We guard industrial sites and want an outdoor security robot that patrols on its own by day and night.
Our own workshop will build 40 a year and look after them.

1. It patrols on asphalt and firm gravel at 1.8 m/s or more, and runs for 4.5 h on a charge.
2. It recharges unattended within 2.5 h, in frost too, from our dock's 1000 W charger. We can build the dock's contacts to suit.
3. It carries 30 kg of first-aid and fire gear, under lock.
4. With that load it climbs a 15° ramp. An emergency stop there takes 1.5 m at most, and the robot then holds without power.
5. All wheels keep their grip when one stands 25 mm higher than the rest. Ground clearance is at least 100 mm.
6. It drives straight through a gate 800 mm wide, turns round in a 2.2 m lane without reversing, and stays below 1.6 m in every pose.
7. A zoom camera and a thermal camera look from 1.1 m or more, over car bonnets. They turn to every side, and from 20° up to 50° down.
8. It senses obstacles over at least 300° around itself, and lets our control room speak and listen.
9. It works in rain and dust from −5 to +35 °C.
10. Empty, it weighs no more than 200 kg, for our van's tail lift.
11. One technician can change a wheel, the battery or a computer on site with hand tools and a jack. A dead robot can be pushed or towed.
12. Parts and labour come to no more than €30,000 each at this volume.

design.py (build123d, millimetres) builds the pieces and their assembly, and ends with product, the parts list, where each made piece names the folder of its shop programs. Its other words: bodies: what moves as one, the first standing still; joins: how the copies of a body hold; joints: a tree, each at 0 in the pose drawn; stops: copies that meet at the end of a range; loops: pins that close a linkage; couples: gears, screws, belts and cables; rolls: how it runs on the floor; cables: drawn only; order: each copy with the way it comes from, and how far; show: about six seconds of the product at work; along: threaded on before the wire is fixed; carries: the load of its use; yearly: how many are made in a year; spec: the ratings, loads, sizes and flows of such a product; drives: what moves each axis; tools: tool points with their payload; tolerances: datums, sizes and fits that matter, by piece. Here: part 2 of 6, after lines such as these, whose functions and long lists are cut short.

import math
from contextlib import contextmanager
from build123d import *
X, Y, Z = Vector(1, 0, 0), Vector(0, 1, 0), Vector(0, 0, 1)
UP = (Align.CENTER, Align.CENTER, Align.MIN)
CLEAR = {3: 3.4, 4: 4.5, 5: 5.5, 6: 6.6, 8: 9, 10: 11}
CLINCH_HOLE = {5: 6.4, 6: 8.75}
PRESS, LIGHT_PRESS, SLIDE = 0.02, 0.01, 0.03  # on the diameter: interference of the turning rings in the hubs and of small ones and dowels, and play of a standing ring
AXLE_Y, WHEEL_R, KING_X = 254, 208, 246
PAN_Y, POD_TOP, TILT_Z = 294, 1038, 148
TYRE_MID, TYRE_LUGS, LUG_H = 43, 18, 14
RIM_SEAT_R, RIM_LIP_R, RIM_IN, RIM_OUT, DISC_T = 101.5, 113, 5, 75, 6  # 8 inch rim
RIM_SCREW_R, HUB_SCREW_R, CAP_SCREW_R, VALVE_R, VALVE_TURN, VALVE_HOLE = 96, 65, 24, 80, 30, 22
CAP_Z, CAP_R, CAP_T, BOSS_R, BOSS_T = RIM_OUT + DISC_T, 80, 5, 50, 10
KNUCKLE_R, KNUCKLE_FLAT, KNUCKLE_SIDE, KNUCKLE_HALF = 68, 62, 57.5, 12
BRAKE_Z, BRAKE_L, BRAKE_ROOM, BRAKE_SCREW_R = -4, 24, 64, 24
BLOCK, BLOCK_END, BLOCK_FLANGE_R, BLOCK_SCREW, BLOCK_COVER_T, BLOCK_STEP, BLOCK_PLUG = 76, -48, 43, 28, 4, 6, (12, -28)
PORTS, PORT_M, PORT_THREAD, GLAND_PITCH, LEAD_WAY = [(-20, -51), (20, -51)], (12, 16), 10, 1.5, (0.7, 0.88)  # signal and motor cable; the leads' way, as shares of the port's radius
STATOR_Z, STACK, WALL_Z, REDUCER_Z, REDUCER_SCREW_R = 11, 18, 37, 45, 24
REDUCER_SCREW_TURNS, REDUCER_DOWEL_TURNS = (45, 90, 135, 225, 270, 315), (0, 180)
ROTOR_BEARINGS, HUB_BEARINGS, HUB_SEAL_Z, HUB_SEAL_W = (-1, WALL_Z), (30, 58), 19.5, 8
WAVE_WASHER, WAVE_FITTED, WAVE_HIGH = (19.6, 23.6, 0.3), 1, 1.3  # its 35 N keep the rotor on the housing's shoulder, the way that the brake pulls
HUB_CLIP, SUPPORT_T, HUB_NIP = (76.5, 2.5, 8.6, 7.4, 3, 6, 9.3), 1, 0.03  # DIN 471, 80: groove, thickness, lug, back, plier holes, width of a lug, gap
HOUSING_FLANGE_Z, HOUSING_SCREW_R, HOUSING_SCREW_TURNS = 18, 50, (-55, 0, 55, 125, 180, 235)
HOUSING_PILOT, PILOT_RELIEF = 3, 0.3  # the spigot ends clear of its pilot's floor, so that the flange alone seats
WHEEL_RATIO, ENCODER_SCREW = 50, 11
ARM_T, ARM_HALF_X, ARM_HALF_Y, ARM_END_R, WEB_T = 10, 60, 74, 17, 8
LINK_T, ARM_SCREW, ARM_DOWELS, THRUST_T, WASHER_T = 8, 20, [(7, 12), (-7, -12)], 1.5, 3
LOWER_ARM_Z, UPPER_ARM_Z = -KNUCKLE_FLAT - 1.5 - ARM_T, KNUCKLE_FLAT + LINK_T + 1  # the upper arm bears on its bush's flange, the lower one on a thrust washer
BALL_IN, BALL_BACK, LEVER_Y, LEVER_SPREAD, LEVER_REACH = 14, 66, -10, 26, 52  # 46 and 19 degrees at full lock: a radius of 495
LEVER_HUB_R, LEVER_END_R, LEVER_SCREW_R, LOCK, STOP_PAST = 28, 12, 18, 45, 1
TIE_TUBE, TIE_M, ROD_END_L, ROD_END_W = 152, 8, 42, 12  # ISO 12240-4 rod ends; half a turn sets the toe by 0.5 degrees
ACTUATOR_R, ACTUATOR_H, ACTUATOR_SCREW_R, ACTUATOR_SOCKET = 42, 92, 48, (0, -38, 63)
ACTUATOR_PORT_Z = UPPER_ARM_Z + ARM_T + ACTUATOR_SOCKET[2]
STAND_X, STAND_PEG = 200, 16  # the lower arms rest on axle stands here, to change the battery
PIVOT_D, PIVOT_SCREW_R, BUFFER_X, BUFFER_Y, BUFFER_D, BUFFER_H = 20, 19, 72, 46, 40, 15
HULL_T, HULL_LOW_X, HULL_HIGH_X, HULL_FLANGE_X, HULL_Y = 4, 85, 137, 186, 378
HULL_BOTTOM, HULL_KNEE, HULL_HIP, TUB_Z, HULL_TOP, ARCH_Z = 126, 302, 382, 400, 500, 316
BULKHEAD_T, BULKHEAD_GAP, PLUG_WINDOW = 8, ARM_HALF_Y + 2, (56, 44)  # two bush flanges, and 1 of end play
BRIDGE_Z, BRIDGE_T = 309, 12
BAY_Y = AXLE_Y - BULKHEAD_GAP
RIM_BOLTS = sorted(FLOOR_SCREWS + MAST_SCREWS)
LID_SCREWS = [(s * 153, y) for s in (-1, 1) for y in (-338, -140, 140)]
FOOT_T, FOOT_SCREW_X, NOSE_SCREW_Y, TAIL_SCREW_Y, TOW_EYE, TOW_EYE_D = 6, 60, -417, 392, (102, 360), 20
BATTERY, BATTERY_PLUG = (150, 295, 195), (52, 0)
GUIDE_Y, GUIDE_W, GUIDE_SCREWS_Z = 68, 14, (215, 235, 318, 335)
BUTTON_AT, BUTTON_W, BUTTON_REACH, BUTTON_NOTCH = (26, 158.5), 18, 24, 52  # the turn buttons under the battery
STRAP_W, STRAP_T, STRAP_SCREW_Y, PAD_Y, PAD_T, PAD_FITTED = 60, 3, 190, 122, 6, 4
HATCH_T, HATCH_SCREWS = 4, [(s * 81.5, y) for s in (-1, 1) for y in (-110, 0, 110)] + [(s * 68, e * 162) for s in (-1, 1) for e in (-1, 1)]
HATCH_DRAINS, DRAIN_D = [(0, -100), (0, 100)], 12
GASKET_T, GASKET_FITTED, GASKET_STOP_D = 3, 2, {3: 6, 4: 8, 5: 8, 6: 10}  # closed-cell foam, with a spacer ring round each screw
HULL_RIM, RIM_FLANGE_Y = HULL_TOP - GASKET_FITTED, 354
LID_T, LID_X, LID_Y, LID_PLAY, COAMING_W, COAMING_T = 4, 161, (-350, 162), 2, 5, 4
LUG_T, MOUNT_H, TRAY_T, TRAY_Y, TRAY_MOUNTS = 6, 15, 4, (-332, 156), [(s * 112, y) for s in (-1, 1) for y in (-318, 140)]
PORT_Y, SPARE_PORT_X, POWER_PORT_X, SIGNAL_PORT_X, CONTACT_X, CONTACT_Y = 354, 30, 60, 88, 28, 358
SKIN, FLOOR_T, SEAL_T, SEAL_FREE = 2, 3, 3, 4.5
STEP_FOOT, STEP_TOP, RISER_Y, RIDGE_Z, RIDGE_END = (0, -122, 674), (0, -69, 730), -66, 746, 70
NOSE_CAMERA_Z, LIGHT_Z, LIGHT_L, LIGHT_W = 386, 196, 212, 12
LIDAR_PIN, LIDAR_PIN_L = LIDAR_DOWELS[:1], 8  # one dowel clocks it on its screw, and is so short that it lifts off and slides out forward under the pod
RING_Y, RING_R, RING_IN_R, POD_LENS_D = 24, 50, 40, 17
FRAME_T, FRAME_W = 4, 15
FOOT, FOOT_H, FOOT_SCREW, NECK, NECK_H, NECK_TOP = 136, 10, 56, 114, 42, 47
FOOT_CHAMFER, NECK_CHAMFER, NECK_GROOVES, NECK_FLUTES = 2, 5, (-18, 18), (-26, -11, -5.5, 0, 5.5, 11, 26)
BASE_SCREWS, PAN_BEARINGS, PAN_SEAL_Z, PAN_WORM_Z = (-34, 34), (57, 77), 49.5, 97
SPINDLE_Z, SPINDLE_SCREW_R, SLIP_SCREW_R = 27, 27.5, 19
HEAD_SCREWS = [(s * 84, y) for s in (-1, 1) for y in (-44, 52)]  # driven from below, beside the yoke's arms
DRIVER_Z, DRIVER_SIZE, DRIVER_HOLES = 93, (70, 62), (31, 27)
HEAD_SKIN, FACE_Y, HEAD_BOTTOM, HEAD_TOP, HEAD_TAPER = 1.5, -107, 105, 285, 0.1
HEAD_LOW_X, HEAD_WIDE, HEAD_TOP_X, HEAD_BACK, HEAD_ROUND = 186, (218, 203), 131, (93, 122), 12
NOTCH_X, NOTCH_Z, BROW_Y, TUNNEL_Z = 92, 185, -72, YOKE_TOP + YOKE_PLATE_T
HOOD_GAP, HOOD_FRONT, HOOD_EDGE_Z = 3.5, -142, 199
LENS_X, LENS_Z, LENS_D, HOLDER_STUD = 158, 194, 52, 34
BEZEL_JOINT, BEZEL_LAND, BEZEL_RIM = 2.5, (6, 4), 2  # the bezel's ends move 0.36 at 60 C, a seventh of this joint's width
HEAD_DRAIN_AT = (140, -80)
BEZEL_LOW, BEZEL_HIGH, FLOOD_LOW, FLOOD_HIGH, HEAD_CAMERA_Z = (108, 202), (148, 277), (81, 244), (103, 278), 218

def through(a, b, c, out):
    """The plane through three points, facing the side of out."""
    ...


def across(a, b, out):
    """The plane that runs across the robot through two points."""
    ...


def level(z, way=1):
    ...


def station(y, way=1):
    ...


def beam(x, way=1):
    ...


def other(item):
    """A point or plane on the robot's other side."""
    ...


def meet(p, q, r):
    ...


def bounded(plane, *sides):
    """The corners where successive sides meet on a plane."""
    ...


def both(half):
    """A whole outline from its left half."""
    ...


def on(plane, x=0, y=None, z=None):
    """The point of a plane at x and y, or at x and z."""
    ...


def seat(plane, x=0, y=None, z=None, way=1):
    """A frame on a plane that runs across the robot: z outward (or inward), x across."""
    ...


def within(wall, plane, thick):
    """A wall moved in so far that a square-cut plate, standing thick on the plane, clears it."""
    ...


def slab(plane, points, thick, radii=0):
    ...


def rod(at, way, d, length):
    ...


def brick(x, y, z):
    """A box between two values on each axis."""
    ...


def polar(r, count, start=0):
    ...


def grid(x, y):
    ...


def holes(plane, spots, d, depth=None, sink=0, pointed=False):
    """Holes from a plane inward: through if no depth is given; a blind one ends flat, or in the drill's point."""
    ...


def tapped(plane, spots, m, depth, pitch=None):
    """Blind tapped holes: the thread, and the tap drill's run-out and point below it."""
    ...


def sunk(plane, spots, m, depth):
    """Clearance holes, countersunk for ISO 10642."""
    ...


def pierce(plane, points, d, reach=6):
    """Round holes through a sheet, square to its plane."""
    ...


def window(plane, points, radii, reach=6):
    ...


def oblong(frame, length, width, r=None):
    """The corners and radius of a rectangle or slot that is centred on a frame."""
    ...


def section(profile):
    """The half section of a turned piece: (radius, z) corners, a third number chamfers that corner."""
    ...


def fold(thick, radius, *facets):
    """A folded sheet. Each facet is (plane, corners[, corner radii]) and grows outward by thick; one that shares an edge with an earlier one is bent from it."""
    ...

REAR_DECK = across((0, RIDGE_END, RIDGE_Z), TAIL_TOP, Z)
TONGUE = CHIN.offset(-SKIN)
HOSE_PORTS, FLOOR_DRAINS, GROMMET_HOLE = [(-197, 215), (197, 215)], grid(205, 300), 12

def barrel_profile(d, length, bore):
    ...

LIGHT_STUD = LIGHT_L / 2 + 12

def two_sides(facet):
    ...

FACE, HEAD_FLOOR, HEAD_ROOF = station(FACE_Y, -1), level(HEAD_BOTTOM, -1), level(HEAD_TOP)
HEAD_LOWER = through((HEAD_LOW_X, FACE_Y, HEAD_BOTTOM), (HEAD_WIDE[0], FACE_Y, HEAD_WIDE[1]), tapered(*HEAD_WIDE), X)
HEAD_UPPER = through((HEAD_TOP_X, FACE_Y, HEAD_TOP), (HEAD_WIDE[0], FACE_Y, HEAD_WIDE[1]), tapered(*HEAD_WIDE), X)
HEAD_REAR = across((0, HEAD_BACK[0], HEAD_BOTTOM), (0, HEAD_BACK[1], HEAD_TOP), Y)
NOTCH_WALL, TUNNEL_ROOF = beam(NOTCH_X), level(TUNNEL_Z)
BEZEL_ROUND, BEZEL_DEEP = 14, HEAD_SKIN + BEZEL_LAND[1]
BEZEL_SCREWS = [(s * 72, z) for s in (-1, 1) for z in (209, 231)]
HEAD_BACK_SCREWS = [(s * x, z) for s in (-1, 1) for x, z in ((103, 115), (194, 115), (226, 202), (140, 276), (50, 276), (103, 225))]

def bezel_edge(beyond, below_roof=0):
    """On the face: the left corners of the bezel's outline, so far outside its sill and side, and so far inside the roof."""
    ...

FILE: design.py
def make_bezel_land():
    """Welded behind the face's edge, it gives the sealant a flank of 5.5 to hold on to."""
    wide, thick = BEZEL_LAND
    inner, outer = bezel_edge(BEZEL_JOINT)[:2], bezel_edge(BEZEL_JOINT + wide)[:2]
    half, radii = [*outer, *inner[::-1]], [BEZEL_ROUND + BEZEL_JOINT + wide, 1, 1, BEZEL_ROUND + BEZEL_JOINT]
    with BuildPart() as land:
        add(slab(station(FACE_Y), both(half), thick, radii + radii[::-1]))
    return land.part


def make_head_left():
    with BuildPart() as side:
        add(fold(HEAD_SKIN, HEAD_ROUND, (HEAD_FLOOR, bounded(HEAD_FLOOR, NOTCH_WALL, FACE, HEAD_LOWER, HEAD_REAR, NOTCH_WALL)),
                 (HEAD_LOWER, bounded(HEAD_LOWER, HEAD_FLOOR, FACE, HEAD_UPPER, HEAD_REAR, HEAD_FLOOR))))
        pierce(HEAD_FLOOR, [(*HEAD_DRAIN_AT, HEAD_BOTTOM)], DRAIN_D)
    return side.part


def make_head_right():
    with BuildPart() as side:
        add(make_head_left().mirror(Plane.YZ))
    return side.part


def make_head_roof():
    slope = bounded(HEAD_UPPER, HEAD_ROOF, FACE, HEAD_LOWER, HEAD_REAR, HEAD_ROOF)
    with BuildPart() as roof:
        add(fold(HEAD_SKIN, 3, (HEAD_ROOF, both([slope[0], slope[-1]])), *two_sides((HEAD_UPPER, slope))))
    return roof.part


def make_head_tunnel():
    floor, ledge, brow = level(HEAD_BOTTOM), level(NOTCH_Z), station(BROW_Y)
    wall = bounded(NOTCH_WALL, TUNNEL_ROOF, brow, ledge, FACE, floor, HEAD_REAR, TUNNEL_ROOF)
    with BuildPart() as tunnel:
        add(fold(SKIN, 2, (TUNNEL_ROOF, both([wall[0], wall[-1]])), *two_sides((NOTCH_WALL, wall))))
        pierce(TUNNEL_ROOF, [(x, y, TUNNEL_Z) for x, y in HEAD_SCREWS], CLINCH_HOLE[5])
        pierce(NOTCH_WALL, [(NOTCH_X, 0, TILT_Z)], 16)
    return tunnel.part


def make_head_brow():
    x, wall = NOTCH_X + SKIN, station(BROW_Y, -1)
    with BuildPart() as brow:
        add(fold(HEAD_SKIN, 2, (wall, both([(x, BROW_Y, NOTCH_Z), (x, BROW_Y, TUNNEL_Z + SKIN)]), [0, 4, 4, 0]),
                 (level(NOTCH_Z), both([(x, BROW_Y, NOTCH_Z), (x, FACE_Y, NOTCH_Z)]))))
        pierce(wall, [(x, BROW_Y, z) for x, z in BEZEL_SCREWS], CLEAR[3])
    return brow.part


def head_rim(plane, shrink=0):
    walls = [level(TUNNEL_Z + SKIN, -1), beam(NOTCH_X + SKIN, -1), HEAD_FLOOR, HEAD_LOWER, HEAD_UPPER, HEAD_ROOF]
    walls = [within(w, HEAD_REAR, -FRAME_T).offset(-shrink) for w in walls]
    return [p + plane.z_dir * (plane.origin - HEAD_REAR.origin).dot(plane.z_dir) for p in bounded(HEAD_REAR, *walls)]


def head_frame(plane, thick, hole):
    radii = [1, 1, HEAD_ROUND + 1, 2, 5]
    add(slab(plane, both(head_rim(plane)), thick, radii + radii[::-1]))
    foot, low, wide, top = head_rim(plane, FRAME_W + 3)[1:]
    for side in (lambda p: p, other):
        window(plane, [side(p) for p in (foot, low, wide, top, Vector(foot.X, top.Y, top.Z))], 8, 10)
    window(plane, both([on(plane, 85, z=TUNNEL_Z + 10), on(plane, 85, z=TUNNEL_Z + 27)]), 6, 10)
    pierce(plane, [on(HEAD_REAR, x, z=z) for x, z in HEAD_BACK_SCREWS], hole, 12)


def make_head_frame():
    with BuildPart() as frame:
        head_frame(HEAD_REAR.offset(-FRAME_T), FRAME_T, 3)
    return frame.part


def make_head_gasket():
    with BuildPart() as gasket:
        head_frame(HEAD_REAR.offset(GASKET_FITTED - GASKET_T), GASKET_T, GASKET_STOP_D[3] + 0.2)
    return gasket.part


def make_head_back():
    plane, radii = HEAD_REAR.offset(GASKET_FITTED), [3, 2, HEAD_ROUND + 2, 3, 5]
    with BuildPart() as back:
        add(slab(plane, both(head_rim(plane, -HEAD_SKIN)), HEAD_SKIN, radii + radii[::-1]))
        pierce(plane, [on(HEAD_REAR, x, z=z) for x, z in HEAD_BACK_SCREWS], CLEAR[3], 12)
    return back.part


def make_sun_hood():
    top, slope = HEAD_ROOF.offset(HOOD_GAP), HEAD_UPPER.offset(HOOD_GAP)
    front = across((0, HOOD_FRONT, top.origin.Z), (0, FACE_Y - 3, HOOD_EDGE_Z), -Y)
    wing = bounded(slope, top, front, level(HOOD_EDGE_Z), HEAD_REAR.offset(5), top)
    with BuildPart() as hood:
        add(fold(HEAD_SKIN, 4, (top, both([wing[0], wing[-1]])), *two_sides((slope, wing, [0, 2, 2, 0]))))
    return hood.part


# ======== Printed fittings, diffusers and bare boards

DEPTH_CAMERA, DEPTH_SCREW = (90, 25, 25), 22.5  # two M3 screws 45 apart
DEPTH_PANE, PANE_LIP, PRINT_WALL = (94, 27, 1.1), 2, 3  # a cover glass keeps the weather off each depth camera
DEPTH_FRONT = PANE_LIP + DEPTH_PANE[2]
DEPTH_BACK = DEPTH_FRONT + DEPTH_CAMERA[2]
FLOOD_BOARD, FLOOD_Z, FLOOD_Y, FLOOD_SCREW = (238, 34), 262, -94, 112
PILOT = 2.3  # for a 2.9 thread-forming screw


def camera_window(frame):
    """A depth camera's window and the rebate for its glass; z runs backward from the outer face."""
    length, high, _ = DEPTH_PANE
    add(slab(frame, oblong(frame.offset(-1), length - 6, high - 5)[0], PANE_LIP + 2, (high - 5) / 2), mode=Mode.SUBTRACT)
    add(slab(frame, oblong(frame.offset(PANE_LIP), length + 0.6, high + 0.6)[0], PRINT_WALL - PANE_LIP), mode=Mode.SUBTRACT)


HEAD_CAMERA = seat(station(FACE_Y - HEAD_SKIN), z=HEAD_CAMERA_Z)
BEZEL_BACK = station(FACE_Y + HEAD_SKIN)


def flood_outline(plane, more=0):
    return both([on(plane, FLOOD_LOW[0] + more, z=FLOOD_LOW[1] - more), on(plane, FLOOD_HIGH[0] + 2 * more, z=FLOOD_HIGH[1] + more)])


def bezel_slab(inside, start, thick):
    """The bezel's outline, so far inside its edge."""
    radii = [BEZEL_ROUND - inside, 1, 4]
    return slab(station(start), both([p + Y * (start - FACE_Y) for p in bezel_edge(-inside, BEZEL_JOINT + inside)]), thick, radii + radii[::-1])


def make_bezel_bead():
    start, radii = FACE_Y - HEAD_SKIN, [BEZEL_ROUND + BEZEL_JOINT, 0, 3.5]
    with BuildPart() as bead:
        add(slab(station(start), both([p - Y * HEAD_SKIN for p in bezel_edge(BEZEL_JOINT)]), BEZEL_DEEP, radii + radii[::-1]))
        add(bezel_slab(0, start, BEZEL_DEEP), mode=Mode.SUBTRACT)
    return bead.part


def make_head_bezel():
    front = station(FACE_Y - HEAD_SKIN)
    with BuildPart() as bezel:
        add(bezel_slab(0, front.origin.Y, BEZEL_DEEP))
        add(bezel_slab(BEZEL_RIM, BEZEL_BACK.origin.Y, BEZEL_DEEP), mode=Mode.SUBTRACT)
        window(front, flood_outline(front), 4)
        leg = DEPTH_PANE[0] / 2 + 1.5
        bridge = brick((-leg - 4.5, leg + 4.5), (-8, 8), (1, DEPTH_BACK + PRINT_WALL)).cut(brick((-leg, leg), (-9, 9), (0, DEPTH_BACK)))
        add(bridge.moved(HEAD_CAMERA.location))  # two legs and a bar hold the depth camera
        holes(HEAD_CAMERA.offset(DEPTH_BACK + PRINT_WALL), [(-DEPTH_SCREW, 0), (DEPTH_SCREW, 0)], CLEAR[3], 4)
        camera_window(HEAD_CAMERA)
        add([rod((x, FACE_Y, z), Y, 9, BROW_Y - HEAD_SKIN - FACE_Y) for x, z in BEZEL_SCREWS])
        holes(station(BROW_Y - HEAD_SKIN), [(x, -z) for x, z in BEZEL_SCREWS], PILOT, 11)
        add([rod((s * FLOOD_SCREW, FACE_Y, FLOOD_Z), Y, 8, FLOOD_Y - FACE_Y) for s in (-1, 1)])
        holes(station(FLOOD_Y), [(s * FLOOD_SCREW, -FLOOD_Z) for s in (-1, 1)], PILOT, 10)
    return bezel.part


def make_flood_window():
    with BuildPart() as pane:
        add(slab(BEZEL_BACK, flood_outline(BEZEL_BACK, 2), 2, 3))
    return pane.part


NOSE_CAMERA, NOSE_HOLDER_STUD = seat(TONGUE, z=NOSE_CAMERA_Z, way=-1), 72


NOSE_BOX, NOSE_BOX_PORT = (100, 44), (30, 16)


def nose_flange(low):
    with BuildSketch(level(low)) as plan:
        RectangleRounded(2 * NOSE_HOLDER_STUD + 18, NOSE_BOX[1] + 4 * PRINT_WALL, 6)
    extrude(plan.sketch, PRINT_WALL)
    holes(level(low + PRINT_WALL), [(-NOSE_HOLDER_STUD, 0), (NOSE_HOLDER_STUD, 0)], 6.5)


def make_nose_holder():
    with BuildPart() as holder:
        nose_flange(0)
        camera_window(Plane.XY)
    return holder.part


def make_nose_camera_box():
    """It carries the depth camera and shuts it off from the axle's bay."""
    length, width = NOSE_BOX
    with BuildPart() as box:
        nose_flange(PRINT_WALL)
        add(slab(Plane.XY, oblong(level(PRINT_WALL), length + 2 * PRINT_WALL, width + 2 * PRINT_WALL)[0], DEPTH_BACK, 6))
        add(slab(Plane.XY, oblong(level(PRINT_WALL), length, width)[0], DEPTH_BACK - PRINT_WALL, 3), mode=Mode.SUBTRACT)
        holes(level(DEPTH_BACK + PRINT_WALL), [(-DEPTH_SCREW, 0), (DEPTH_SCREW, 0)], CLEAR[3], 4)
        holes(station(-width / 2 - PRINT_WALL, -1), [NOSE_BOX_PORT], GROMMET_HOLE, PRINT_WALL)
    return box.part


CAMERA_FOOT, CAMERA_SCREWS, CAMERA_Z, PANE_D = 30, (34, 60), 6, 44
CAMERA_BARREL_D, CAMERA_LENS_D, LENS_SUNK = 36, 24, 5


def make_camera_holder():
    """z runs backward from the head's face, +y is down."""
    with BuildPart() as holder:
        with BuildSketch():
            Circle(CAMERA_FOOT)
            SlotCenterToCenter(2 * HOLDER_STUD, 16)
            with Locations((0, CAMERA_FOOT / 2 + 2)):
                Rectangle(36, CAMERA_FOOT + 4)
        extrude(amount=4)
        add(rod((0, 0, -HEAD_SKIN - 1), Z, LENS_D - 0.6, HEAD_SKIN + 2))
        add(brick((-18, 18), (CAMERA_FOOT, CAMERA_FOOT + 4), (2, CAMERA_SCREWS[1] + 10)))
        holes(level(-HEAD_SKIN - 1, -1), [(0, 0)], PANE_D + 0.4, 3.5)
        holes(level(4), [(0, 0)], PANE_D - 6)
        holes(level(4), [(-HOLDER_STUD, 0), (HOLDER_STUD, 0)], 6.5)
        holes(station(CAMERA_FOOT + 4), [(0, -z) for z in CAMERA_SCREWS], CLEAR[3], 4)
    return holder.part


def make_lidar_cowl():
    front, deck = RIDGE_END + 2, REAR_DECK.offset(SKIN)
    side = lambda x, inner: [on(deck, x, front - inner), (x, front - inner, RIDGE_Z + 24 - inner), (x, 100 - inner, RIDGE_Z + 24 - inner), on(deck, x, 114 - 1.2 * inner)]
    with BuildPart() as cowl:
        add(slab(beam(-22), side(-22, 0), 44, [0, 0, 4, 0]))
        add(slab(beam(-18), side(-18, 3), 36), mode=Mode.SUBTRACT)
    return cowl.part


LIDAR_D, LIDAR_SEAT_T = 103, 4


def make_lidar_seat():
    with BuildPart() as plate:
        Cylinder(LIDAR_D / 2 - 1.5, LIDAR_SEAT_T, align=UP)
        Hole(3.4)
        holes(level(LIDAR_SEAT_T), LIDAR_PIN, 4 - LIGHT_PRESS)
    return plate.part


def make_light_diffuser():
    with BuildPart() as strip:
        with BuildSketch():
            RectangleRounded(LIGHT_L + 10, LIGHT_W + 10, 4)
        extrude(amount=3)
    return strip.part


RING_DIFFUSER_T, RING_LEDGE_R, RING_STUDS = 3, RING_R - 3, [(-28, 0), (28, 0)]
RING_DIFFUSER = [(POD_LENS_D / 2 + 0.1, 0), (RING_IN_R, 0), (RING_IN_R, -SKIN), (RING_R, -SKIN), (RING_R, RING_DIFFUSER_T), (POD_LENS_D / 2 + 0.1, RING_DIFFUSER_T)]
RING_COLLAR = [(RING_R + 0.2, 0), (RING_R + 4, 0), (RING_R + 4, 16, 0.5), (RING_LEDGE_R, 16, 0.5), (RING_LEDGE_R, RING_DIFFUSER_T), (RING_R + 0.2, RING_DIFFUSER_T)]


def make_ring_collar():
    """The ring light is built on the bench, and bonded onto this ledge from outside."""
    with BuildPart() as collar:
        revolve(section(RING_COLLAR), Axis.Z)
    return collar.part


def make_ring_diffuser():
    with BuildPart() as diffuser:
        revolve(section(RING_DIFFUSER), Axis.Z)
        holes(level(RING_DIFFUSER_T), RING_STUDS, 5, RING_DIFFUSER_T)  # for the centre disc's studs
    return diffuser.part


def make_ring_centre():
    with BuildPart() as disc:
        Cylinder(RING_IN_R - 0.2, SKIN, align=UP)
        Hole(POD_LENS_D / 2 + 0.2)
    return disc.part


BOARD_T, POWER_BOARD_T, SPACER_H = 1.6, 2.4, 10
LIGHT_BOARD, POWER_BOARD, POWER_HOLES, RING_BOARD_R, RING_BOARD_HOLE = (2 * LIGHT_STUD + 16, 26), (110, 130), (50, 60), RING_LEDGE_R - 1, 44


POWER_TERMINALS = [(-46, -44)] + [(46, y) for y in range(-48, 49, 16)] + [(-46, y) for y in (-8, 16, 40)]
DRIVER_PLUGS = {"slip ring": (17, 25), "pan motor": (-18, -25), "tilt motor": (18, -25), "pan reader": (29, 7), "tilt reader": (0, 25), "head": (-18, 25)}
LIGHT_PLUG, RING_PLUG, FLOOD_PLUG = (-100, -8), (0, -27), (-98, 9)  # on the boards' backs
LIGHT_STUDS, LIGHT_BOX_H, LIGHT_BOX_PORT = [(-LIGHT_STUD, 0), (LIGHT_STUD, 0)], 25, (100, -6)


def make_light_box():
    """Bedded in sealant on the nose or tail plate, it shuts the light board in."""
    length, width = (size + 4 for size in LIGHT_BOARD)
    with BuildPart() as box:
        add(slab(Plane.XY, oblong(Plane.XY, length + 2 * PRINT_WALL, width + 2 * PRINT_WALL)[0], LIGHT_BOX_H, 6))
        add(slab(Plane.XY, oblong(Plane.XY, length, width)[0], LIGHT_BOX_H - PRINT_WALL, 3), mode=Mode.SUBTRACT)
        add([rod((x, y, LIGHT_BOX_H), -Z, 10, LIGHT_BOX_H - SPACER_H - BOARD_T) for x, y in LIGHT_STUDS])
        holes(level(LIGHT_BOX_H), LIGHT_STUDS, CLEAR[4], LIGHT_BOX_H)
        holes(level(LIGHT_BOX_H), [LIGHT_BOX_PORT], GROMMET_HOLE, PRINT_WALL)
    return box.part


def bare_board(size, spots, d):
    with BuildSketch() as sketch:
        RectangleRounded(*size, 2)
        with Locations(*spots):
            Circle(d / 2, mode=Mode.SUBTRACT)
    return sketch.sketch


def make_light_board():
    with BuildPart() as board:
        extrude(bare_board(LIGHT_BOARD, LIGHT_STUDS, 4.3), BOARD_T)
    return board.part


def make_flood_board():  # its LEDs stand in three even rows
    with BuildPart() as board:
        extrude(bare_board(FLOOD_BOARD, [(-FLOOD_SCREW, 0), (FLOOD_SCREW, 0)], 3.2), BOARD_T)
    return board.part


def make_power_board():
    with BuildPart() as board:
        extrude(bare_board(POWER_BOARD, grid(*POWER_HOLES), 3.2), POWER_BOARD_T)
    return board.part


def make_positioner_board():
    with BuildPart() as board:
        extrude(bare_board(DRIVER_SIZE, grid(*DRIVER_HOLES), 3.2), BOARD_T)
    return board.part


def make_ring_board():
    with BuildPart() as board:
        Cylinder(RING_BOARD_R, BOARD_T, align=UP)
        Hole(RING_BOARD_HOLE / 2)
        with Locations(*RING_STUDS):
            Hole(1.6)
    return board.part


# ======== Hull

HULL_FLARE = through((HULL_LOW_X, 0, HULL_KNEE), (HULL_HIGH_X, 0, HULL_HIP), (HULL_LOW_X, 1, HULL_KNEE), X)
BELLY_TOP = HULL_BOTTOM + FOOT_T


def guide_screws(y):
    """On the hull's inner face, z outward: the screws of a battery guide."""
    walls = [beam(HULL_LOW_X) if z < HULL_KNEE else HULL_FLARE for z in GUIDE_SCREWS_Z]
    return [Plane(meet(wall, station(y), level(z)), x_dir=Y, z_dir=wall.z_dir) for wall, z in zip(walls, GUIDE_SCREWS_Z)]


def make_hull_side():
    ends = lambda x, z, y: [(x, -y, z), (x, y, z)]
    arch = HULL_LOW_X + (ARCH_Z - HULL_KNEE) * (HULL_HIGH_X - HULL_LOW_X) / (HULL_HIP - HULL_KNEE)
    flare = [*ends(HULL_LOW_X, HULL_KNEE, BAY_Y), (arch, BAY_Y, ARCH_Z), (arch, HULL_Y, ARCH_Z), *ends(HULL_HIGH_X, HULL_HIP, HULL_Y)[::-1], (arch, -HULL_Y, ARCH_Z), (arch, -BAY_Y, ARCH_Z)]
    with BuildPart() as side:
        add(fold(HULL_T, HULL_T, (beam(HULL_HIGH_X), ends(HULL_HIGH_X, HULL_HIP, HULL_Y) + ends(HULL_HIGH_X, HULL_RIM, HULL_Y)[::-1]),
                 (HULL_FLARE, flare, [0, 0, 6, 10, 0, 0, 10, 6]),
                 (beam(HULL_LOW_X), ends(HULL_LOW_X, BELLY_TOP, BAY_Y) + ends(HULL_LOW_X, HULL_KNEE, BAY_Y)[::-1]),
                 (level(HULL_RIM, -1), ends(HULL_HIGH_X, HULL_RIM, HULL_Y) + ends(HULL_FLANGE_X, HULL_RIM, HULL_Y)[::-1], [0, 0, 12, 12])))
        holes(level(HULL_RIM), [(x, y) for x, y in RIM_BOLTS if x > 0], 7.5, HULL_T)
        holes(level(HULL_RIM), sorted({(x, s * y) for x, y in LID_SCREWS for s in (-1, 1) if x > 0}), 4, HULL_T)
        for frame in guide_screws(-GUIDE_Y) + guide_screws(GUIDE_Y):
            holes(frame.offset(HULL_T), [(0, 0)], 3.2, HULL_T)
    return side.part


def bulkhead():
    half = [(HULL_LOW_X, BELLY_TOP), (HULL_LOW_X, HULL_KNEE), (HULL_HIGH_X, HULL_HIP), (HULL_HIGH_X, TUB_Z - HULL_T)]
    pivot = Plane((0, WHEEL_R, BULKHEAD_T))
    add(slab(Plane.XY, both(half), BULKHEAD_T, [0, 0, 6, 0, 0, 6, 0, 0]))
    holes(pivot, [(0, 0)], PIVOT_D)
    holes(pivot, polar(PIVOT_SCREW_R, 3, 90), 5)


def make_bulkhead():
    with BuildPart() as wall:
        bulkhead()
    return wall.part


def make_outer_bulkhead():
    """The steering actuator's plug goes in through its window, and swings in it with the axle."""
    with BuildPart() as wall:
        bulkhead()
        window(Plane.XY, *oblong(Plane((0, WHEEL_R + ACTUATOR_PORT_Z, 0)), *PLUG_WINDOW, 12), reach=12)
    return wall.part


def make_hull_end():
    start, end = BAY_Y - BULKHEAD_T, HULL_Y - HULL_T
    with BuildPart() as tub:
        add(fold(HULL_T, HULL_T, (level(TUB_Z, -1), both([(HULL_HIGH_X, start, TUB_Z), (HULL_HIGH_X, end, TUB_Z)])),
                 (station(end), both([(HULL_HIGH_X, end, TUB_Z), (HULL_HIGH_X, end, HULL_RIM - HULL_T)])),
                 (level(HULL_RIM - HULL_T), both([(HULL_HIGH_X, end, HULL_RIM - HULL_T), (HULL_HIGH_X, RIM_FLANGE_Y, HULL_RIM - HULL_T)]))))
        holes(level(TUB_Z), [(s * x, PORT_Y) for s in (-1, 1) for x in (SPARE_PORT_X, SIGNAL_PORT_X)], 16, HULL_T)
        holes(level(TUB_Z), [(s * POWER_PORT_X, PORT_Y) for s in (-1, 1)], 20, HULL_T)
        holes(level(TUB_Z), [(0, STRAP_SCREW_Y)], CLINCH_HOLE[6], HULL_T)
    return tub.part


def make_deck_gasket():
    """One loop between the hull's rim and the shell's floor; its rear corners cover the sides' two spare threads."""
    inside = LID_X + 2 * LID_PLAY
    with BuildPart() as gasket:
        with BuildSketch():
            RectangleRounded(2 * HULL_FLANGE_X, 2 * (HULL_Y - 2 * HULL_T), 12)
        extrude(amount=GASKET_T)
        window(Plane.XY, both([(inside, s * (RIM_FLANGE_Y + LID_PLAY), 0) for s in (-1, 1)]), [8, 70, 70, 8])
        holes(level(GASKET_T), RIM_BOLTS, GASKET_STOP_D[6] + 0.2)
    return gasket.part

def make_tray_lug():
    with BuildPart() as lug:
        add(slab(Plane.XY, [(x, y, 0) for x, y in ((-12, -12), (HULL_HIGH_X + TRAY_MOUNTS[0][0], -12), (HULL_HIGH_X + TRAY_MOUNTS[0][0], 12), (-12, 12))], LUG_T, [8, 0, 0, 8]))
        holes(level(LUG_T), [(0, 0)], 6)
    return lug.part


BUTTON_IN, BUTTON_OUT = BUTTON_AT[1] - BUTTON_W / 2, BUTTON_AT[1] + BUTTON_W / 2 + 1


def belly_outline(window):
    with BuildSketch() as sketch:
        Rectangle(2 * (HULL_LOW_X + HULL_T), 2 * BAY_Y)
        if window:
            RectangleRounded(BATTERY[0] + 2, BATTERY[1] + 2, 4, mode=Mode.SUBTRACT)
            RectangleRounded(2 * BUTTON_NOTCH, 2 * BUTTON_OUT, 4, mode=Mode.SUBTRACT)  # the turn buttons swing into these ends
    return sketch.sketch


def make_belly_frame():
    with BuildPart() as frame:
        extrude(belly_outline(True), FOOT_T)
        holes(level(FOOT_T), HATCH_SCREWS, 5)
    return frame.part


def make_hatch_gasket():
    with BuildPart() as gasket:
        extrude(belly_outline(True), GASKET_T)
        holes(level(GASKET_T), HATCH_SCREWS, GASKET_STOP_D[5] + 0.2)
    return gasket.part


def make_battery_hatch():
    with BuildPart() as hatch:
        extrude(belly_outline(False), HATCH_T)
        sunk(level(0, -1), HATCH_SCREWS, 5, HATCH_T)
        holes(level(HATCH_T), HATCH_DRAINS, DRAIN_D)
    return hatch.part


def make_button_ledge():
    with BuildPart() as ledge:
        add(slab(Plane.XY, both([(BUTTON_NOTCH + 8, y, 0) for y in (BUTTON_IN, BAY_Y - BULKHEAD_T)]), FOOT_T, [3, 0, 0, 3]))
        holes(level(FOOT_T), [(s * BUTTON_AT[0], BUTTON_AT[1]) for s in (-1, 1)], 6)
    return ledge.part


def make_turn_button():
    """Four of them carry the battery, whether the hatch is on or not; slackened, each swings clear."""
    with BuildPart() as button:
        with BuildSketch():
            SlotCenterPoint((0, (BUTTON_W / 2 - BUTTON_REACH) / 2), (0, 0), BUTTON_W)
        extrude(amount=FOOT_T)
        sunk(level(0, -1), [(0, 0)], 6, FOOT_T)
    return button.part


def make_battery_guide():
    face, top = BATTERY[0] / 2 + 0.5, GUIDE_SCREWS_Z[-1] + 6
    side = station(-GUIDE_W / 2)
    corners = [on(side, HULL_LOW_X, z=150), on(side, HULL_LOW_X, z=HULL_KNEE), meet(side, HULL_FLARE, level(top)), on(side, face, z=top), on(side, face, z=185), on(side, face + 6, z=150)]
    with BuildPart() as guide:
        add(slab(side, corners, GUIDE_W))
        for frame in guide_screws(0):
            holes(frame, [(0, 0)], PILOT, 7)
    return guide.part


def foot_plate(screw_y):
    """It holds the nose or tail plate, and has an eye each side to tow and lash the robot by."""
    start, end, (x, y), r = AXLE_Y + BULKHEAD_GAP, screw_y + 12, TOW_EYE, TOW_EYE_D / 2 + 8
    half = [(HULL_LOW_X, start), (HULL_LOW_X, y - r), (x + r, y - r), (x + r, y + r), (HULL_LOW_X, y + r), (HULL_LOW_X, end)]
    radii = [0, 3, r - 1, r - 1, 6, 12]
    add(slab(level(HULL_BOTTOM), both([(*p, HULL_BOTTOM) for p in half]), FOOT_T, radii + radii[::-1]))
    holes(level(BELLY_TOP), [(s * FOOT_SCREW_X, screw_y) for s in (-1, 1)], 6.6)
    holes(level(BELLY_TOP), [(-x, y), (x, y)], TOW_EYE_D)


def make_nose_foot():
    with BuildPart() as foot:
        foot_plate(-NOSE_SCREW_Y)
    return foot.part


CONTACT_D, CONTACT_SHANK, CONTACT_BOSS, CONTACT_BLOCK_T, CONTACT_SCREW_X = 28, 12, 32, 6, 56
CONTACT_TOP = CONTACT_BLOCK_T + 1.5
CHARGE_CONTACT = [(0, -FOOT_T - 6), (CONTACT_D / 2, -FOOT_T - 6, 1.5), (CONTACT_D / 2, -FOOT_T - 1), (CONTACT_SHANK / 2 - 0.05, -FOOT_T - 1), (CONTACT_SHANK / 2 - 0.05, CONTACT_TOP, 0.3), (0, CONTACT_TOP)]


def make_tail_foot():
    with BuildPart() as foot:
        foot_plate(TAIL_SCREW_Y)
        holes(level(BELLY_TOP), [(s * CONTACT_X, CONTACT_Y) for s in (-1, 1)], CONTACT_BOSS + 1)
        holes(level(BELLY_TOP), [(s * CONTACT_SCREW_X, CONTACT_Y) for s in (-1, 1)], 4)
    return foot.part


def make_contact_block():
    with BuildPart() as block:
        with BuildSketch():
            RectangleRounded(2 * CONTACT_SCREW_X + 16, CONTACT_BOSS + 4, 5)
        extrude(amount=CONTACT_BLOCK_T)
        with BuildSketch():
            with GridLocations(2 * CONTACT_X, 0, 2, 1):
                Circle(CONTACT_BOSS / 2)
        extrude(amount=-FOOT_T - 1)
        holes(level(CONTACT_BLOCK_T), [(s * CONTACT_X, 0) for s in (-1, 1)], CONTACT_SHANK)
        holes(level(CONTACT_BLOCK_T), [(s * CONTACT_SCREW_X, 0) for s in (-1, 1)], CLEAR[4])
    return block.part


def make_charge_contact():
    """One solid pin from the dock to the cable's lug, which is clamped on its end: no plastic lies in the joint."""
    with BuildPart() as pin:
        revolve(section(CHARGE_CONTACT), Axis.Z)
        tapped(level(CONTACT_TOP), [(0, 0)], 6, 11)
    return pin.part


def make_stop_bridge():
    with BuildPart() as bridge:
        with BuildSketch() as plan:
            Rectangle(BUFFER_D, 2 * BULKHEAD_GAP)
            chamfer(plan.vertices(), 4)
        extrude(amount=BRIDGE_T)
        holes(level(BRIDGE_T), [(0, -BUFFER_Y), (0, BUFFER_Y)], 8)
    return bridge.part


def make_rock_stop():
    """Two buffers a side take a wheel's load at 1.1 MPa; this block ends the swing at 4.8 degrees, before a tyre reaches the hull."""
    with BuildPart() as stop:
        with BuildSketch():
            RectangleRounded(BUFFER_D, 24, 2)
        extrude(amount=-BRIDGE_T)
    return stop.part


HATCH_TOP = HULL_BOTTOM - GASKET_FITTED
BATTERY_TOP = BELLY_TOP + BATTERY[2]


def make_battery_strap():
    low, high, leg, half = BATTERY_TOP + PAD_FITTED + STRAP_T, TUB_Z + STRAP_T, BAY_Y - BULKHEAD_T - 7, STRAP_W / 2
    band = lambda a, b: [(half, *a), (half, *b), (-half, *b), (-half, *a)]
    facets = [(level(low, -1), band((-leg, low), (leg, low)))]
    for s in (-1, 1):
        facets += [(station(s * leg, s), band((s * leg, low), (s * leg, high))),
                   (level(high, -1), band((s * leg, high), (s * (STRAP_SCREW_Y + 12), high)), [0, 5, 5, 0])]
    with BuildPart() as strap:
        add(fold(STRAP_T, STRAP_T, *facets))
        holes(level(high), [(0, -STRAP_SCREW_Y), (0, STRAP_SCREW_Y)], 7.5, STRAP_T)
    return strap.part


def make_battery_pad():
    with BuildPart() as pad:
        with BuildSketch():
            RectangleRounded(STRAP_W - 4, 40, 3)
        extrude(amount=PAD_T)
    return pad.part


# Bought electronics: size, and where each stands on the tray or the lid
ON_TRAY = {"Drive controller": ((140, 110, 32), [(-20, -255), (-20, 80)]), "Contactor": ((56, 66, 44), [(90, -250)]), "Precharge unit": ((30, 66, 20), [(108, -150)]),
           "Converter 24 V": ((64, 106, 34), [(-24, -88)]), "Converter 12 V": ((64, 106, 34), [(-92, -88)]), "Negative bar": ((50, 66, 20), [(90, 30)]),
           "Inertial unit": ((36, 36, 20), [(80, 115)]), "Charge diode": ((30, 54, 20), [(-110, 60)]), "Safety relay": ((90, 60, 24), [(60, -64)]), "Standby battery": ((34, 110, 44), [(-110, -240)])}
ON_LID = {"Navigation computer": ((190, 130, 58), [(45, -265)]), "Vision processor": ((130, 100, 50), [(-68, -105)]), "Ethernet switch": ((80, 90, 30), [(-95, 80)]), "Router": ((80, 90, 30), [(-100, -265)]),
          "Lidar splitter": ((30, 54, 22), [(15, -105)]), "Main fuse": ((30, 70, 32), [(72, 84)]), "Branch fuses": ((50, 78, 24), [(122, 84)])}  # all fuses lie under the left cover
CAMERA_HUB = (56, 50, 20)
CHOPPER, CHOPPER_AT, RESISTOR, RESISTOR_Y = (30, 66, 20), (85, 190), (60, 215, 30), (240, 306)  # across the rear tub, whose steel floor takes their heat
EAR, EAR_HOLE, POWER_AT, FAN_AT, FAN_SCREW = 7, 6, (88, -105), (0, 85), 35.75
TRAY_WINDOW, LID_WINDOW_Y = (50, -150), -6


def ear_spots(size):
    return [(0, s * (size[1] / 2 + EAR)) for s in (-1, 1)]


def unit_screws(units):
    return [(x, y + ear) for size, spots in units.values() for x, y in spots for _, ear in ear_spots(size)]


def make_tray():
    """It is smaller than the opening in the shell's floor, so its units are reached with the shell in place."""
    top = level(TRAY_T)
    with BuildPart() as tray:
        add(slab(Plane.XY, both([(128, y, 0) for y in TRAY_Y]), TRAY_T, 10))
        window(Plane.XY, *oblong(Plane((*TRAY_WINDOW, 0)), 70, 50, 12), reach=10)  # battery leads
        holes(top, TRAY_MOUNTS, CLEAR[6])
        holes(top, unit_screws(ON_TRAY), 4)
    return tray.part


def make_hull_lid():
    top = level(LID_T)
    with BuildPart() as lid:
        add(slab(Plane.XY, both([(LID_X, y, 0) for y in LID_Y]), LID_T, 8))
        window(Plane.XY, *oblong(Plane((0, LID_WINDOW_Y, 0)), 250, 44, 14), reach=10)  # harness, and the air's way back
        holes(top, LID_SCREWS, CLEAR[4])
        holes(top, unit_screws(ON_LID), 4)
        holes(Plane((*POWER_AT, LID_T)), grid(*POWER_HOLES), 3)
        holes(Plane((*FAN_AT, LID_T)), [(0, 0)], 76)
        holes(Plane((*FAN_AT, LID_T)), grid(FAN_SCREW, FAN_SCREW), 4)
    return lid.part


# ======== Axle and steering

def tangent_hull(circles):
    """The corners and radii of the outline round circles (x, y, r), taken anticlockwise."""
    lines = []
    for (ax, ay, ar), (bx, by, br) in zip(circles, circles[1:] + circles[:1]):
        turn = math.atan2(by - ay, bx - ax) - math.acos((ar - br) / math.hypot(bx - ax, by - ay))
        normal = Vector(math.cos(turn), math.sin(turn))
        lines.append(Plane(Vector(ax, ay) + normal * ar, z_dir=normal))
    return bounded(Plane.XY, lines[-1], *lines), [c[2] for c in circles]


def plate_round(circles, thick):
    corners, radii = tangent_hull(circles)
    add(slab(Plane.XY, corners, thick, radii))


def axle_arm(window_end):
    x, y = ARM_HALF_X + 2, ARM_HALF_Y - 10
    plate_round([(KING_X, 0, ARM_END_R), (x, y, 10), (-x, y, 10), (-KING_X, 0, ARM_END_R), (-x, -y, 10), (x, -y, 10)], ARM_T)
    for s in (-1, 1):
        window(Plane.XY, [(s * 96, -42, 0), (s * window_end, 0, 0), (s * 96, 42, 0)], 8, 16)
    holes(level(ARM_T), [(-KING_X, 0), (KING_X, 0)], 18)


LEVER = [(0, 0, LEVER_HUB_R), (LEVER_SPREAD, LEVER_REACH, LEVER_END_R), (-LEVER_SPREAD, LEVER_REACH, LEVER_END_R)]


def lock_stops():
    """Where two M8 screw heads meet the lever's flanks, just past full lock."""
    flank = math.atan2(LEVER_REACH, LEVER_SPREAD) - math.acos((LEVER_HUB_R - LEVER_END_R) / math.hypot(LEVER_SPREAD, LEVER_REACH))
    at = (Vector(LEVER_SPREAD, LEVER_REACH) + Vector(math.cos(flank), math.sin(flank)) * (LEVER_END_R + 6.5)).rotate(Axis.Z, -LOCK - STOP_PAST)
    return [(s * at.X, at.Y + LEVER_Y) for s in (-1, 1)]


def make_upper_arm():
    with BuildPart() as arm:
        axle_arm(232)
        holes(Plane((0, LEVER_Y, ARM_T)), [(0, 0)], 54)
        holes(Plane((0, LEVER_Y, ARM_T)), polar(ACTUATOR_SCREW_R, 4, 45), 6)
        holes(level(ARM_T), lock_stops(), 8)
        holes(level(ARM_T), [(s * BUFFER_X, -BUFFER_Y) for s in (-1, 1)], CLEAR[8])
    return arm.part


def make_lower_arm():
    with BuildPart() as arm:
        axle_arm(STAND_X - 10)
        holes(level(ARM_T), [(-STAND_X, 0), (STAND_X, 0)], STAND_PEG)  # for the stands' pegs
        window(Plane.XY, *oblong(Plane((0, 7, 0)), 92, 94, 12), reach=16)  # the driver's way to the lever
        holes(level(ARM_T), [(s * BUFFER_X, -BUFFER_Y) for s in (-1, 1)] + lock_stops(), 15)
    return arm.part


def make_axle_web():
    low, high = LOWER_ARM_Z + ARM_T, UPPER_ARM_Z
    with BuildPart() as web:
        add(brick((-ARM_HALF_X, ARM_HALF_X), (low, high), (0, WEB_T)))
        holes(level(WEB_T), [(0, 0)], PIVOT_D + 3)
    return web.part


def make_steering_lever():
    with BuildPart() as lever:
        plate_round(LEVER, LINK_T)
        holes(level(LINK_T), [c[:2] for c in LEVER[1:]], TIE_M)
        holes(level(LINK_T), polar(LEVER_SCREW_R, 6), CLEAR[5])
        holes(level(LINK_T), polar(LEVER_SCREW_R, 2, 90), 6 - LIGHT_PRESS)  # spring pins take the torque, and give to the spacing of the actuator's holes
        holes(level(LINK_T), [(0, 0)], 16.2)
    return lever.part


def steering_arm(hand):
    corners = [(-14, -ARM_SCREW - 11), (14, -ARM_SCREW - 11), (14, ARM_SCREW + 10), (9 - BALL_IN, BALL_BACK + 12), (-BALL_IN - 15, BALL_BACK + 12), (-14, ARM_SCREW)]
    add(slab(Plane.XY, [(hand * x, y) for x, y in corners], LINK_T, [8, 8, 20, 9, 9, 20]))
    holes(level(LINK_T), [(0, 0)], 16)
    holes(level(LINK_T), [(-hand * BALL_IN, BALL_BACK)], TIE_M)
    sunk(level(LINK_T), [(0, -ARM_SCREW), (0, ARM_SCREW)], 6, LINK_T)
    holes(level(LINK_T), ARM_DOWELS, 5)  # dowels take the torque


def make_steering_arm_a():
    with BuildPart() as arm:
        steering_arm(1)
    return arm.part


def make_steering_arm_b():
    with BuildPart() as arm:
        steering_arm(-1)
    return arm.part


TIE_ROD, TIE_THREAD = [(0, 0), (7, 0, 1), (7, TIE_TUBE, 1), (0, TIE_TUBE)], 22


def make_tie_rod():
    with BuildPart() as tube:
        revolve(section(TIE_ROD), Axis.Z)
        tapped(level(TIE_TUBE), [(0, 0)], TIE_M, TIE_THREAD)
        tapped(level(0, -1), [(0, 0)], TIE_M, TIE_THREAD)
    return tube.part


PIVOT_PIN = [(0, 5), (25, 5, 0.5), (25, 0), (PIVOT_D / 2 - 0.025, 0), (PIVOT_D / 2 - 0.025, -26, 1), (0, -26)]
AXLE_BLOCK = barrel_profile(24, BRIDGE_Z - WHEEL_R - UPPER_ARM_Z - ARM_T, CLEAR[8])


def make_pivot_pin():
    with BuildPart() as pin:
        revolve(section(PIVOT_PIN), Axis.Z)
        holes(level(5), polar(PIVOT_SCREW_R, 3, 90), CLEAR[5], 5)
    return pin.part


def make_axle_block():
    with BuildPart() as block:
        revolve(section(AXLE_BLOCK), Axis.Z)
    return block.part


# ======== Wheel and its drive

FLOATING_SEAT = 24.02  # the inboard bearing slides in it


def make_knuckle():
    outer, inner, top = level(KNUCKLE_HALF), level(-KNUCKLE_HALF, -1), station(KNUCKLE_FLAT)
    with BuildPart() as knuckle:
        with BuildSketch(level(-KNUCKLE_HALF)):
            Circle(KNUCKLE_R)
            Rectangle(2 * KNUCKLE_SIDE, 2 * KNUCKLE_FLAT, mode=Mode.INTERSECT)
        extrude(amount=2 * KNUCKLE_HALF)
        holes(inner, [(0, 0)], BRAKE_ROOM, KNUCKLE_HALF + BRAKE_Z)
        for d, deep in ((78, HOUSING_PILOT), (70, 8), (FLOATING_SEAT, KNUCKLE_HALF - ROTOR_BEARINGS[0] + WAVE_FITTED), (21, 24)):  # pilot, windings, 6901 bearing and its wave washer, shaft
            holes(outer, [(0, 0)], d, deep)
        with BuildSketch(outer):  # ways for the leads
            for x, y in PORTS:
                SlotCenterPoint(Vector(x, y) * sum(LEAD_WAY) / 2, Vector(x, y) * LEAD_WAY[1], 13)
        extrude(amount=PORT_THREAD - 2 * KNUCKLE_HALF, mode=Mode.SUBTRACT)
        for (x, y), m in zip(PORTS, PORT_M):  # blind, so that the housing's flange keeps a land of 5 all round
            tapped(inner, [(x, -y)], m, PORT_THREAD, GLAND_PITCH)
        holes(level(4), [(-27, -7)], 7, 8)
        holes(level(4), polar(BRAKE_SCREW_R, 3, 90), 3, 8)
        tapped(outer, polar(HOUSING_SCREW_R, HOUSING_SCREW_TURNS), 5, 12)
        tapped(inner, grid(BLOCK_SCREW, BLOCK_SCREW), 4, 12)
        tapped(top, [(-ARM_SCREW, 0), (ARM_SCREW, 0)], 6, 14)
        holes(top, [(y, -x) for x, y in ARM_DOWELS], 5 - LIGHT_PRESS, 9, pointed=True)
        tapped(top, [(0, 0)], 12, 21)
        tapped(station(-KNUCKLE_FLAT, -1), [(0, 0)], 12, 21)
    return knuckle.part


def make_brake_block():
    with BuildPart() as block:
        with BuildSketch(level(BLOCK_END)):
            RectangleRounded(BLOCK - 2, BLOCK - 2, 3)
        extrude(amount=BLOCK_STEP)
        with BuildSketch(level(BLOCK_END + BLOCK_STEP)):
            RectangleRounded(BLOCK, BLOCK, 3)
        extrude(amount=-KNUCKLE_HALF - 9 - BLOCK_END - BLOCK_STEP)
        with BuildSketch(level(-KNUCKLE_HALF)):
            Circle(BLOCK_FLANGE_R)
        extrude(amount=-9)
        holes(level(-KNUCKLE_HALF), [(0, 0)], BRAKE_ROOM, 40)
        holes(level(-KNUCKLE_HALF), grid(BLOCK_SCREW, BLOCK_SCREW), CLEAR[4], 40)
        holes(beam(BLOCK / 2), [BLOCK_PLUG], 6, 12)  # a feeler gauge reaches the brake's air gap here
    return block.part


def make_block_cover():
    with BuildPart() as cover:
        with BuildSketch():
            RectangleRounded(BLOCK - 2, BLOCK - 2, 3)
        extrude(amount=BLOCK_COVER_T)
        holes(level(BLOCK_COVER_T), grid(BLOCK_SCREW, BLOCK_SCREW), CLEAR[4])
        holes(level(BLOCK_COVER_T), [(-ENCODER_SCREW, 0), (ENCODER_SCREW, 0)], 3)
    return cover.part


HUB_SEAT, SUPPORT_Z = 40 - SLIDE / 2, HUB_BEARINGS[1] + 10  # the standing rings slide on, between the seal ring and the circlip's support ring
CLIP_Z, HOUSING_START, HOUSING_END = SUPPORT_Z + SUPPORT_T, KNUCKLE_HALF - HOUSING_PILOT + PILOT_RELIEF, RIM_OUT + 2
MOTOR_HOUSING = [(35.025, HOUSING_START, 0.5), (38.975, HOUSING_START, 0.5), (38.975, KNUCKLE_HALF), (60, KNUCKLE_HALF), (60, HOUSING_FLANGE_Z, 0.5), (HUB_SEAT, HOUSING_FLANGE_Z),
                 (HUB_SEAT, CLIP_Z), (HUB_CLIP[0] / 2, CLIP_Z), (HUB_CLIP[0] / 2, CLIP_Z + 2.65), (HUB_SEAT, CLIP_Z + 2.65), (HUB_SEAT, HOUSING_END, 0.8), (32.025, HOUSING_END, 0.5), (32.025, REDUCER_Z),
                 (10.5, REDUCER_Z), (10.5, WALL_Z + 6), (12 - LIGHT_PRESS / 2, WALL_Z + 6), (12 - LIGHT_PRESS / 2, WALL_Z, 0.3), (34, WALL_Z), (34, STATOR_Z + STACK), (35.025, STATOR_Z + STACK)]
REDUCER_SCREWS, REDUCER_DOWELS = polar(REDUCER_SCREW_R, REDUCER_SCREW_TURNS), polar(REDUCER_SCREW_R, REDUCER_DOWEL_TURNS)


def make_motor_housing():
    with BuildPart() as housing:
        revolve(section(MOTOR_HOUSING), Axis.Z)
        sunk(level(HOUSING_FLANGE_Z), polar(HOUSING_SCREW_R, HOUSING_SCREW_TURNS), 5, 6)
        sunk(level(WALL_Z, -1), REDUCER_SCREWS, 5, 8)
        holes(level(REDUCER_Z), REDUCER_DOWELS, 6 - LIGHT_PRESS, 8)  # 2.1 kN each at the reducer's peak
    return housing.part


ROTOR_SEAT, SHAFT_END, SHAFT_TIP, FLAT = 6 + LIGHT_PRESS / 2, -40, 57, 4.2
ROTOR_SHAFT = [(0, SHAFT_END + 2.2), (1.27, SHAFT_END), (4.99, SHAFT_END, 0.5), (4.99, -3), (ROTOR_SEAT, -3, 0.3), (ROTOR_SEAT, ROTOR_BEARINGS[0] + 6), (7.5, ROTOR_BEARINGS[0] + 6),
               (7.5, STATOR_Z - 2), (19.985, STATOR_Z - 2, 0.5), (19.985, STATOR_Z + STACK + 2), (21.5, STATOR_Z + STACK + 2),
               (21.5, STATOR_Z + STACK + 4), (7.5, STATOR_Z + STACK + 4), (7.5, WALL_Z), (ROTOR_SEAT, WALL_Z), (ROTOR_SEAT, WALL_Z + 7, 0.3), (4.99, WALL_Z + 7), (4.99, SHAFT_TIP, 0.5), (0, SHAFT_TIP)]
ROTOR_FLATS = [(SHAFT_END, -7), (REDUCER_Z + 1, SHAFT_TIP)]


def make_rotor_shaft():
    with BuildPart() as shaft:
        revolve(section(ROTOR_SHAFT), Axis.Z)
        add([brick((-6, 6), (FLAT, 6), z) for z in ROTOR_FLATS], mode=Mode.SUBTRACT)  # drive the brake and the sun wheel
    return shaft.part


HUB_FACE, HUB_R, HUB_FLANGE_R, HUB_FLANGE_T, HUB_BORE_R, HUB_SHOULDER_R = RIM_OUT - CAP_T, 55, 73, 8, 50 - PRESS / 2, 47.5
WHEEL_HUB = [(52.5, HUB_SEAL_Z - 0.5, 0.5), (HUB_R, HUB_SEAL_Z - 0.5, 0.5), (HUB_R, HUB_FACE - HUB_FLANGE_T), (HUB_FLANGE_R, HUB_FACE - HUB_FLANGE_T, 1), (HUB_FLANGE_R, HUB_FACE, 0.5), (HUB_BORE_R, HUB_FACE, 0.5),
             (HUB_BORE_R, HUB_BEARINGS[0]), (HUB_SHOULDER_R, HUB_BEARINGS[0]), (HUB_SHOULDER_R, HUB_SEAL_Z + HUB_SEAL_W, 0.3), (52.5, HUB_SEAL_Z + HUB_SEAL_W)]
WHEEL_SCREWS, CAP_SCREWS = polar(HUB_SCREW_R, 4), polar(HUB_SCREW_R, 4, 45)


def make_wheel_hub():
    """Steel, like its bearings, so that their press fit holds at any temperature."""
    with BuildPart() as hub:
        revolve(section(WHEEL_HUB), Axis.Z)
        holes(level(HUB_FACE), WHEEL_SCREWS, 8, HUB_FLANGE_T)
        holes(level(HUB_FACE), CAP_SCREWS, 4, HUB_FLANGE_T)
    return hub.part


HUB_SLEEVE = barrel_profile(99.8, HUB_BEARINGS[1] - HUB_BEARINGS[0] - 10, 2 * HUB_SHOULDER_R)


def make_hub_sleeve():
    """The drive cap clamps both turning rings through it, against the hub's shoulder; it is faced to suit the two bearings."""
    with BuildPart() as sleeve:
        revolve(section(HUB_SLEEVE), Axis.Z)
    return sleeve.part


SPACER_END, SPACER_RIB = (HUB_BEARINGS[1] - HUB_BEARINGS[0] - 10.1) / 2, 2
HUB_SPACER = [(40.1, 3 - SPACER_END), (40.9, -SPACER_END), (43, -SPACER_END), (43, -SPACER_RIB), (47, -SPACER_RIB, 0.5), (47, SPACER_RIB, 0.5), (43, SPACER_RIB), (43, SPACER_END), (40.9, SPACER_END), (40.1, SPACER_END - 3)]


def make_hub_spacer():
    """It keeps the two standing rings apart, 0.1 shorter than the sleeve; its rib centres it until the hub is on."""
    with BuildPart() as spacer:
        revolve(section(HUB_SPACER), Axis.Z)
    return spacer.part


RIM = [(RIM_SEAT_R - 5, RIM_IN, 1), (RIM_LIP_R, RIM_IN, 1.5), (RIM_LIP_R, RIM_IN + DISC_T, 1.5), (RIM_SEAT_R, RIM_IN + DISC_T), (RIM_SEAT_R, RIM_OUT, 1), (90, RIM_OUT, 0.5), (90, RIM_OUT - 20), (RIM_SEAT_R - 5, RIM_OUT - 20)]
RIM_SCREWS = polar(RIM_SCREW_R, 6)
VALVE = Rot(0, 0, VALVE_TURN)


def make_rim():
    with BuildPart() as rim:
        revolve(section(RIM), Axis.Z)
        tapped(level(RIM_OUT), RIM_SCREWS, 6, 12)
        add(rod((90, 0, TYRE_MID), X, 9, 15).moved(VALVE), mode=Mode.SUBTRACT)
    return rim.part


def make_wheel_disc():
    top = level(DISC_T)
    with BuildPart() as disc:
        Cylinder(RIM_LIP_R, DISC_T, align=UP)
        holes(top, [(0, 0)], 108.3)
        holes(top, WHEEL_SCREWS, CLEAR[8])
        holes(top, polar(VALVE_R, 1, VALVE_TURN), VALVE_HOLE)
        sunk(top, RIM_SCREWS, 6, DISC_T)
    return disc.part


def make_wheel_ring():
    with BuildPart() as plate:
        Cylinder(CAP_R, CAP_T, align=UP)
        Hole(BOSS_R + 0.2)
        sunk(level(CAP_T), WHEEL_SCREWS, 8, CAP_T)
        holes(level(CAP_T), polar(VALVE_R, 1, VALVE_TURN), VALVE_HOLE)
    return plate.part


CARRIER_FACE, SPIGOT_Z, CLIP_ROOM_R = CAP_Z + 1, SUPPORT_Z - HUB_NIP, 48  # the circlip's lugs reach to a radius of 46.85
DRIVE_CAP = [(0, CARRIER_FACE), (29.05, CARRIER_FACE), (29.05, HOUSING_END + 1, 0.5), (43, HOUSING_END + 1), (43, CLIP_Z + 4, 0.5), (CLIP_ROOM_R, CLIP_Z + 4), (CLIP_ROOM_R, SPIGOT_Z), (49.96, SPIGOT_Z, 0.5), (49.96, HUB_FACE),
             (HUB_FLANGE_R, HUB_FACE), (HUB_FLANGE_R, RIM_OUT, 0.5), (54, RIM_OUT), (54, CAP_Z - 0.3, 0.8), (BOSS_R, CAP_Z - 0.3), (BOSS_R, CAP_Z + BOSS_T, 1), (0, CAP_Z + BOSS_T)]


def make_drive_cap():
    """It closes the hub, clamps its bearings and carries the reducer's floating carrier, and stays on when the wheel comes off."""
    with BuildPart() as cap:
        revolve(section(DRIVE_CAP), Axis.Z)
        sunk(level(CAP_Z + BOSS_T), polar(CAP_SCREW_R, 8), 5, BOSS_T - 1)
        sunk(level(RIM_OUT), CAP_SCREWS, 4, CAP_T)
        holes(level(RIM_OUT), WHEEL_SCREWS, CLEAR[8], CAP_T)
    return cap.part


# ======== Positioner

def foot_plan():
    with BuildSketch() as plan:
        RectangleRounded(FOOT, FOOT, 12)
    return plan.sketch


def neck_plan():
    with BuildSketch() as plan:
        Rectangle(NECK, NECK)
        with Locations(*grid(FOOT_SCREW, FOOT_SCREW)):
            Circle(19, mode=Mode.SUBTRACT)
        fillet(plan.vertices(), 6)
    return plan.sketch


def make_positioner_foot():
    with BuildPart() as foot:
        extrude(foot_plan(), FOOT_H)
        chamfer(foot.faces().sort_by(Axis.Z)[-1].edges(), FOOT_CHAMFER)
        extrude(neck_plan(), NECK_H)
        chamfer(foot.faces().sort_by(Axis.Z)[-1].edges(), NECK_CHAMFER)
        with BuildSketch(level(FOOT_H)):
            with PolarLocations(NECK / 2, 4):
                with Locations(*[(0, y) for y in NECK_GROOVES], *[(3.4, y) for y in NECK_FLUTES]):
                    Circle(4.2)
        extrude(amount=NECK_H - FOOT_H, mode=Mode.SUBTRACT)
        add(rod((0, 0, NECK_H), Z, 88, NECK_TOP - NECK_H))
        holes(level(0, -1), [(0, 0)], 72, SPINDLE_Z + 5)
        holes(level(NECK_TOP), [(0, 0)], 32, 20)
        holes(level(FOOT_H), grid(FOOT_SCREW, FOOT_SCREW), CLEAR[6])
        tapped(level(SPINDLE_Z + 5, -1), polar(SPINDLE_SCREW_R, 4, 45), 4, 9)
    return foot.part


PAN_SEAT, PAN_CLIP_Z, SPINDLE_TOP, SET_FLAT = 12.5 + LIGHT_PRESS / 2, PAN_WORM_Z + 5, PAN_WORM_Z + 14, 11.5
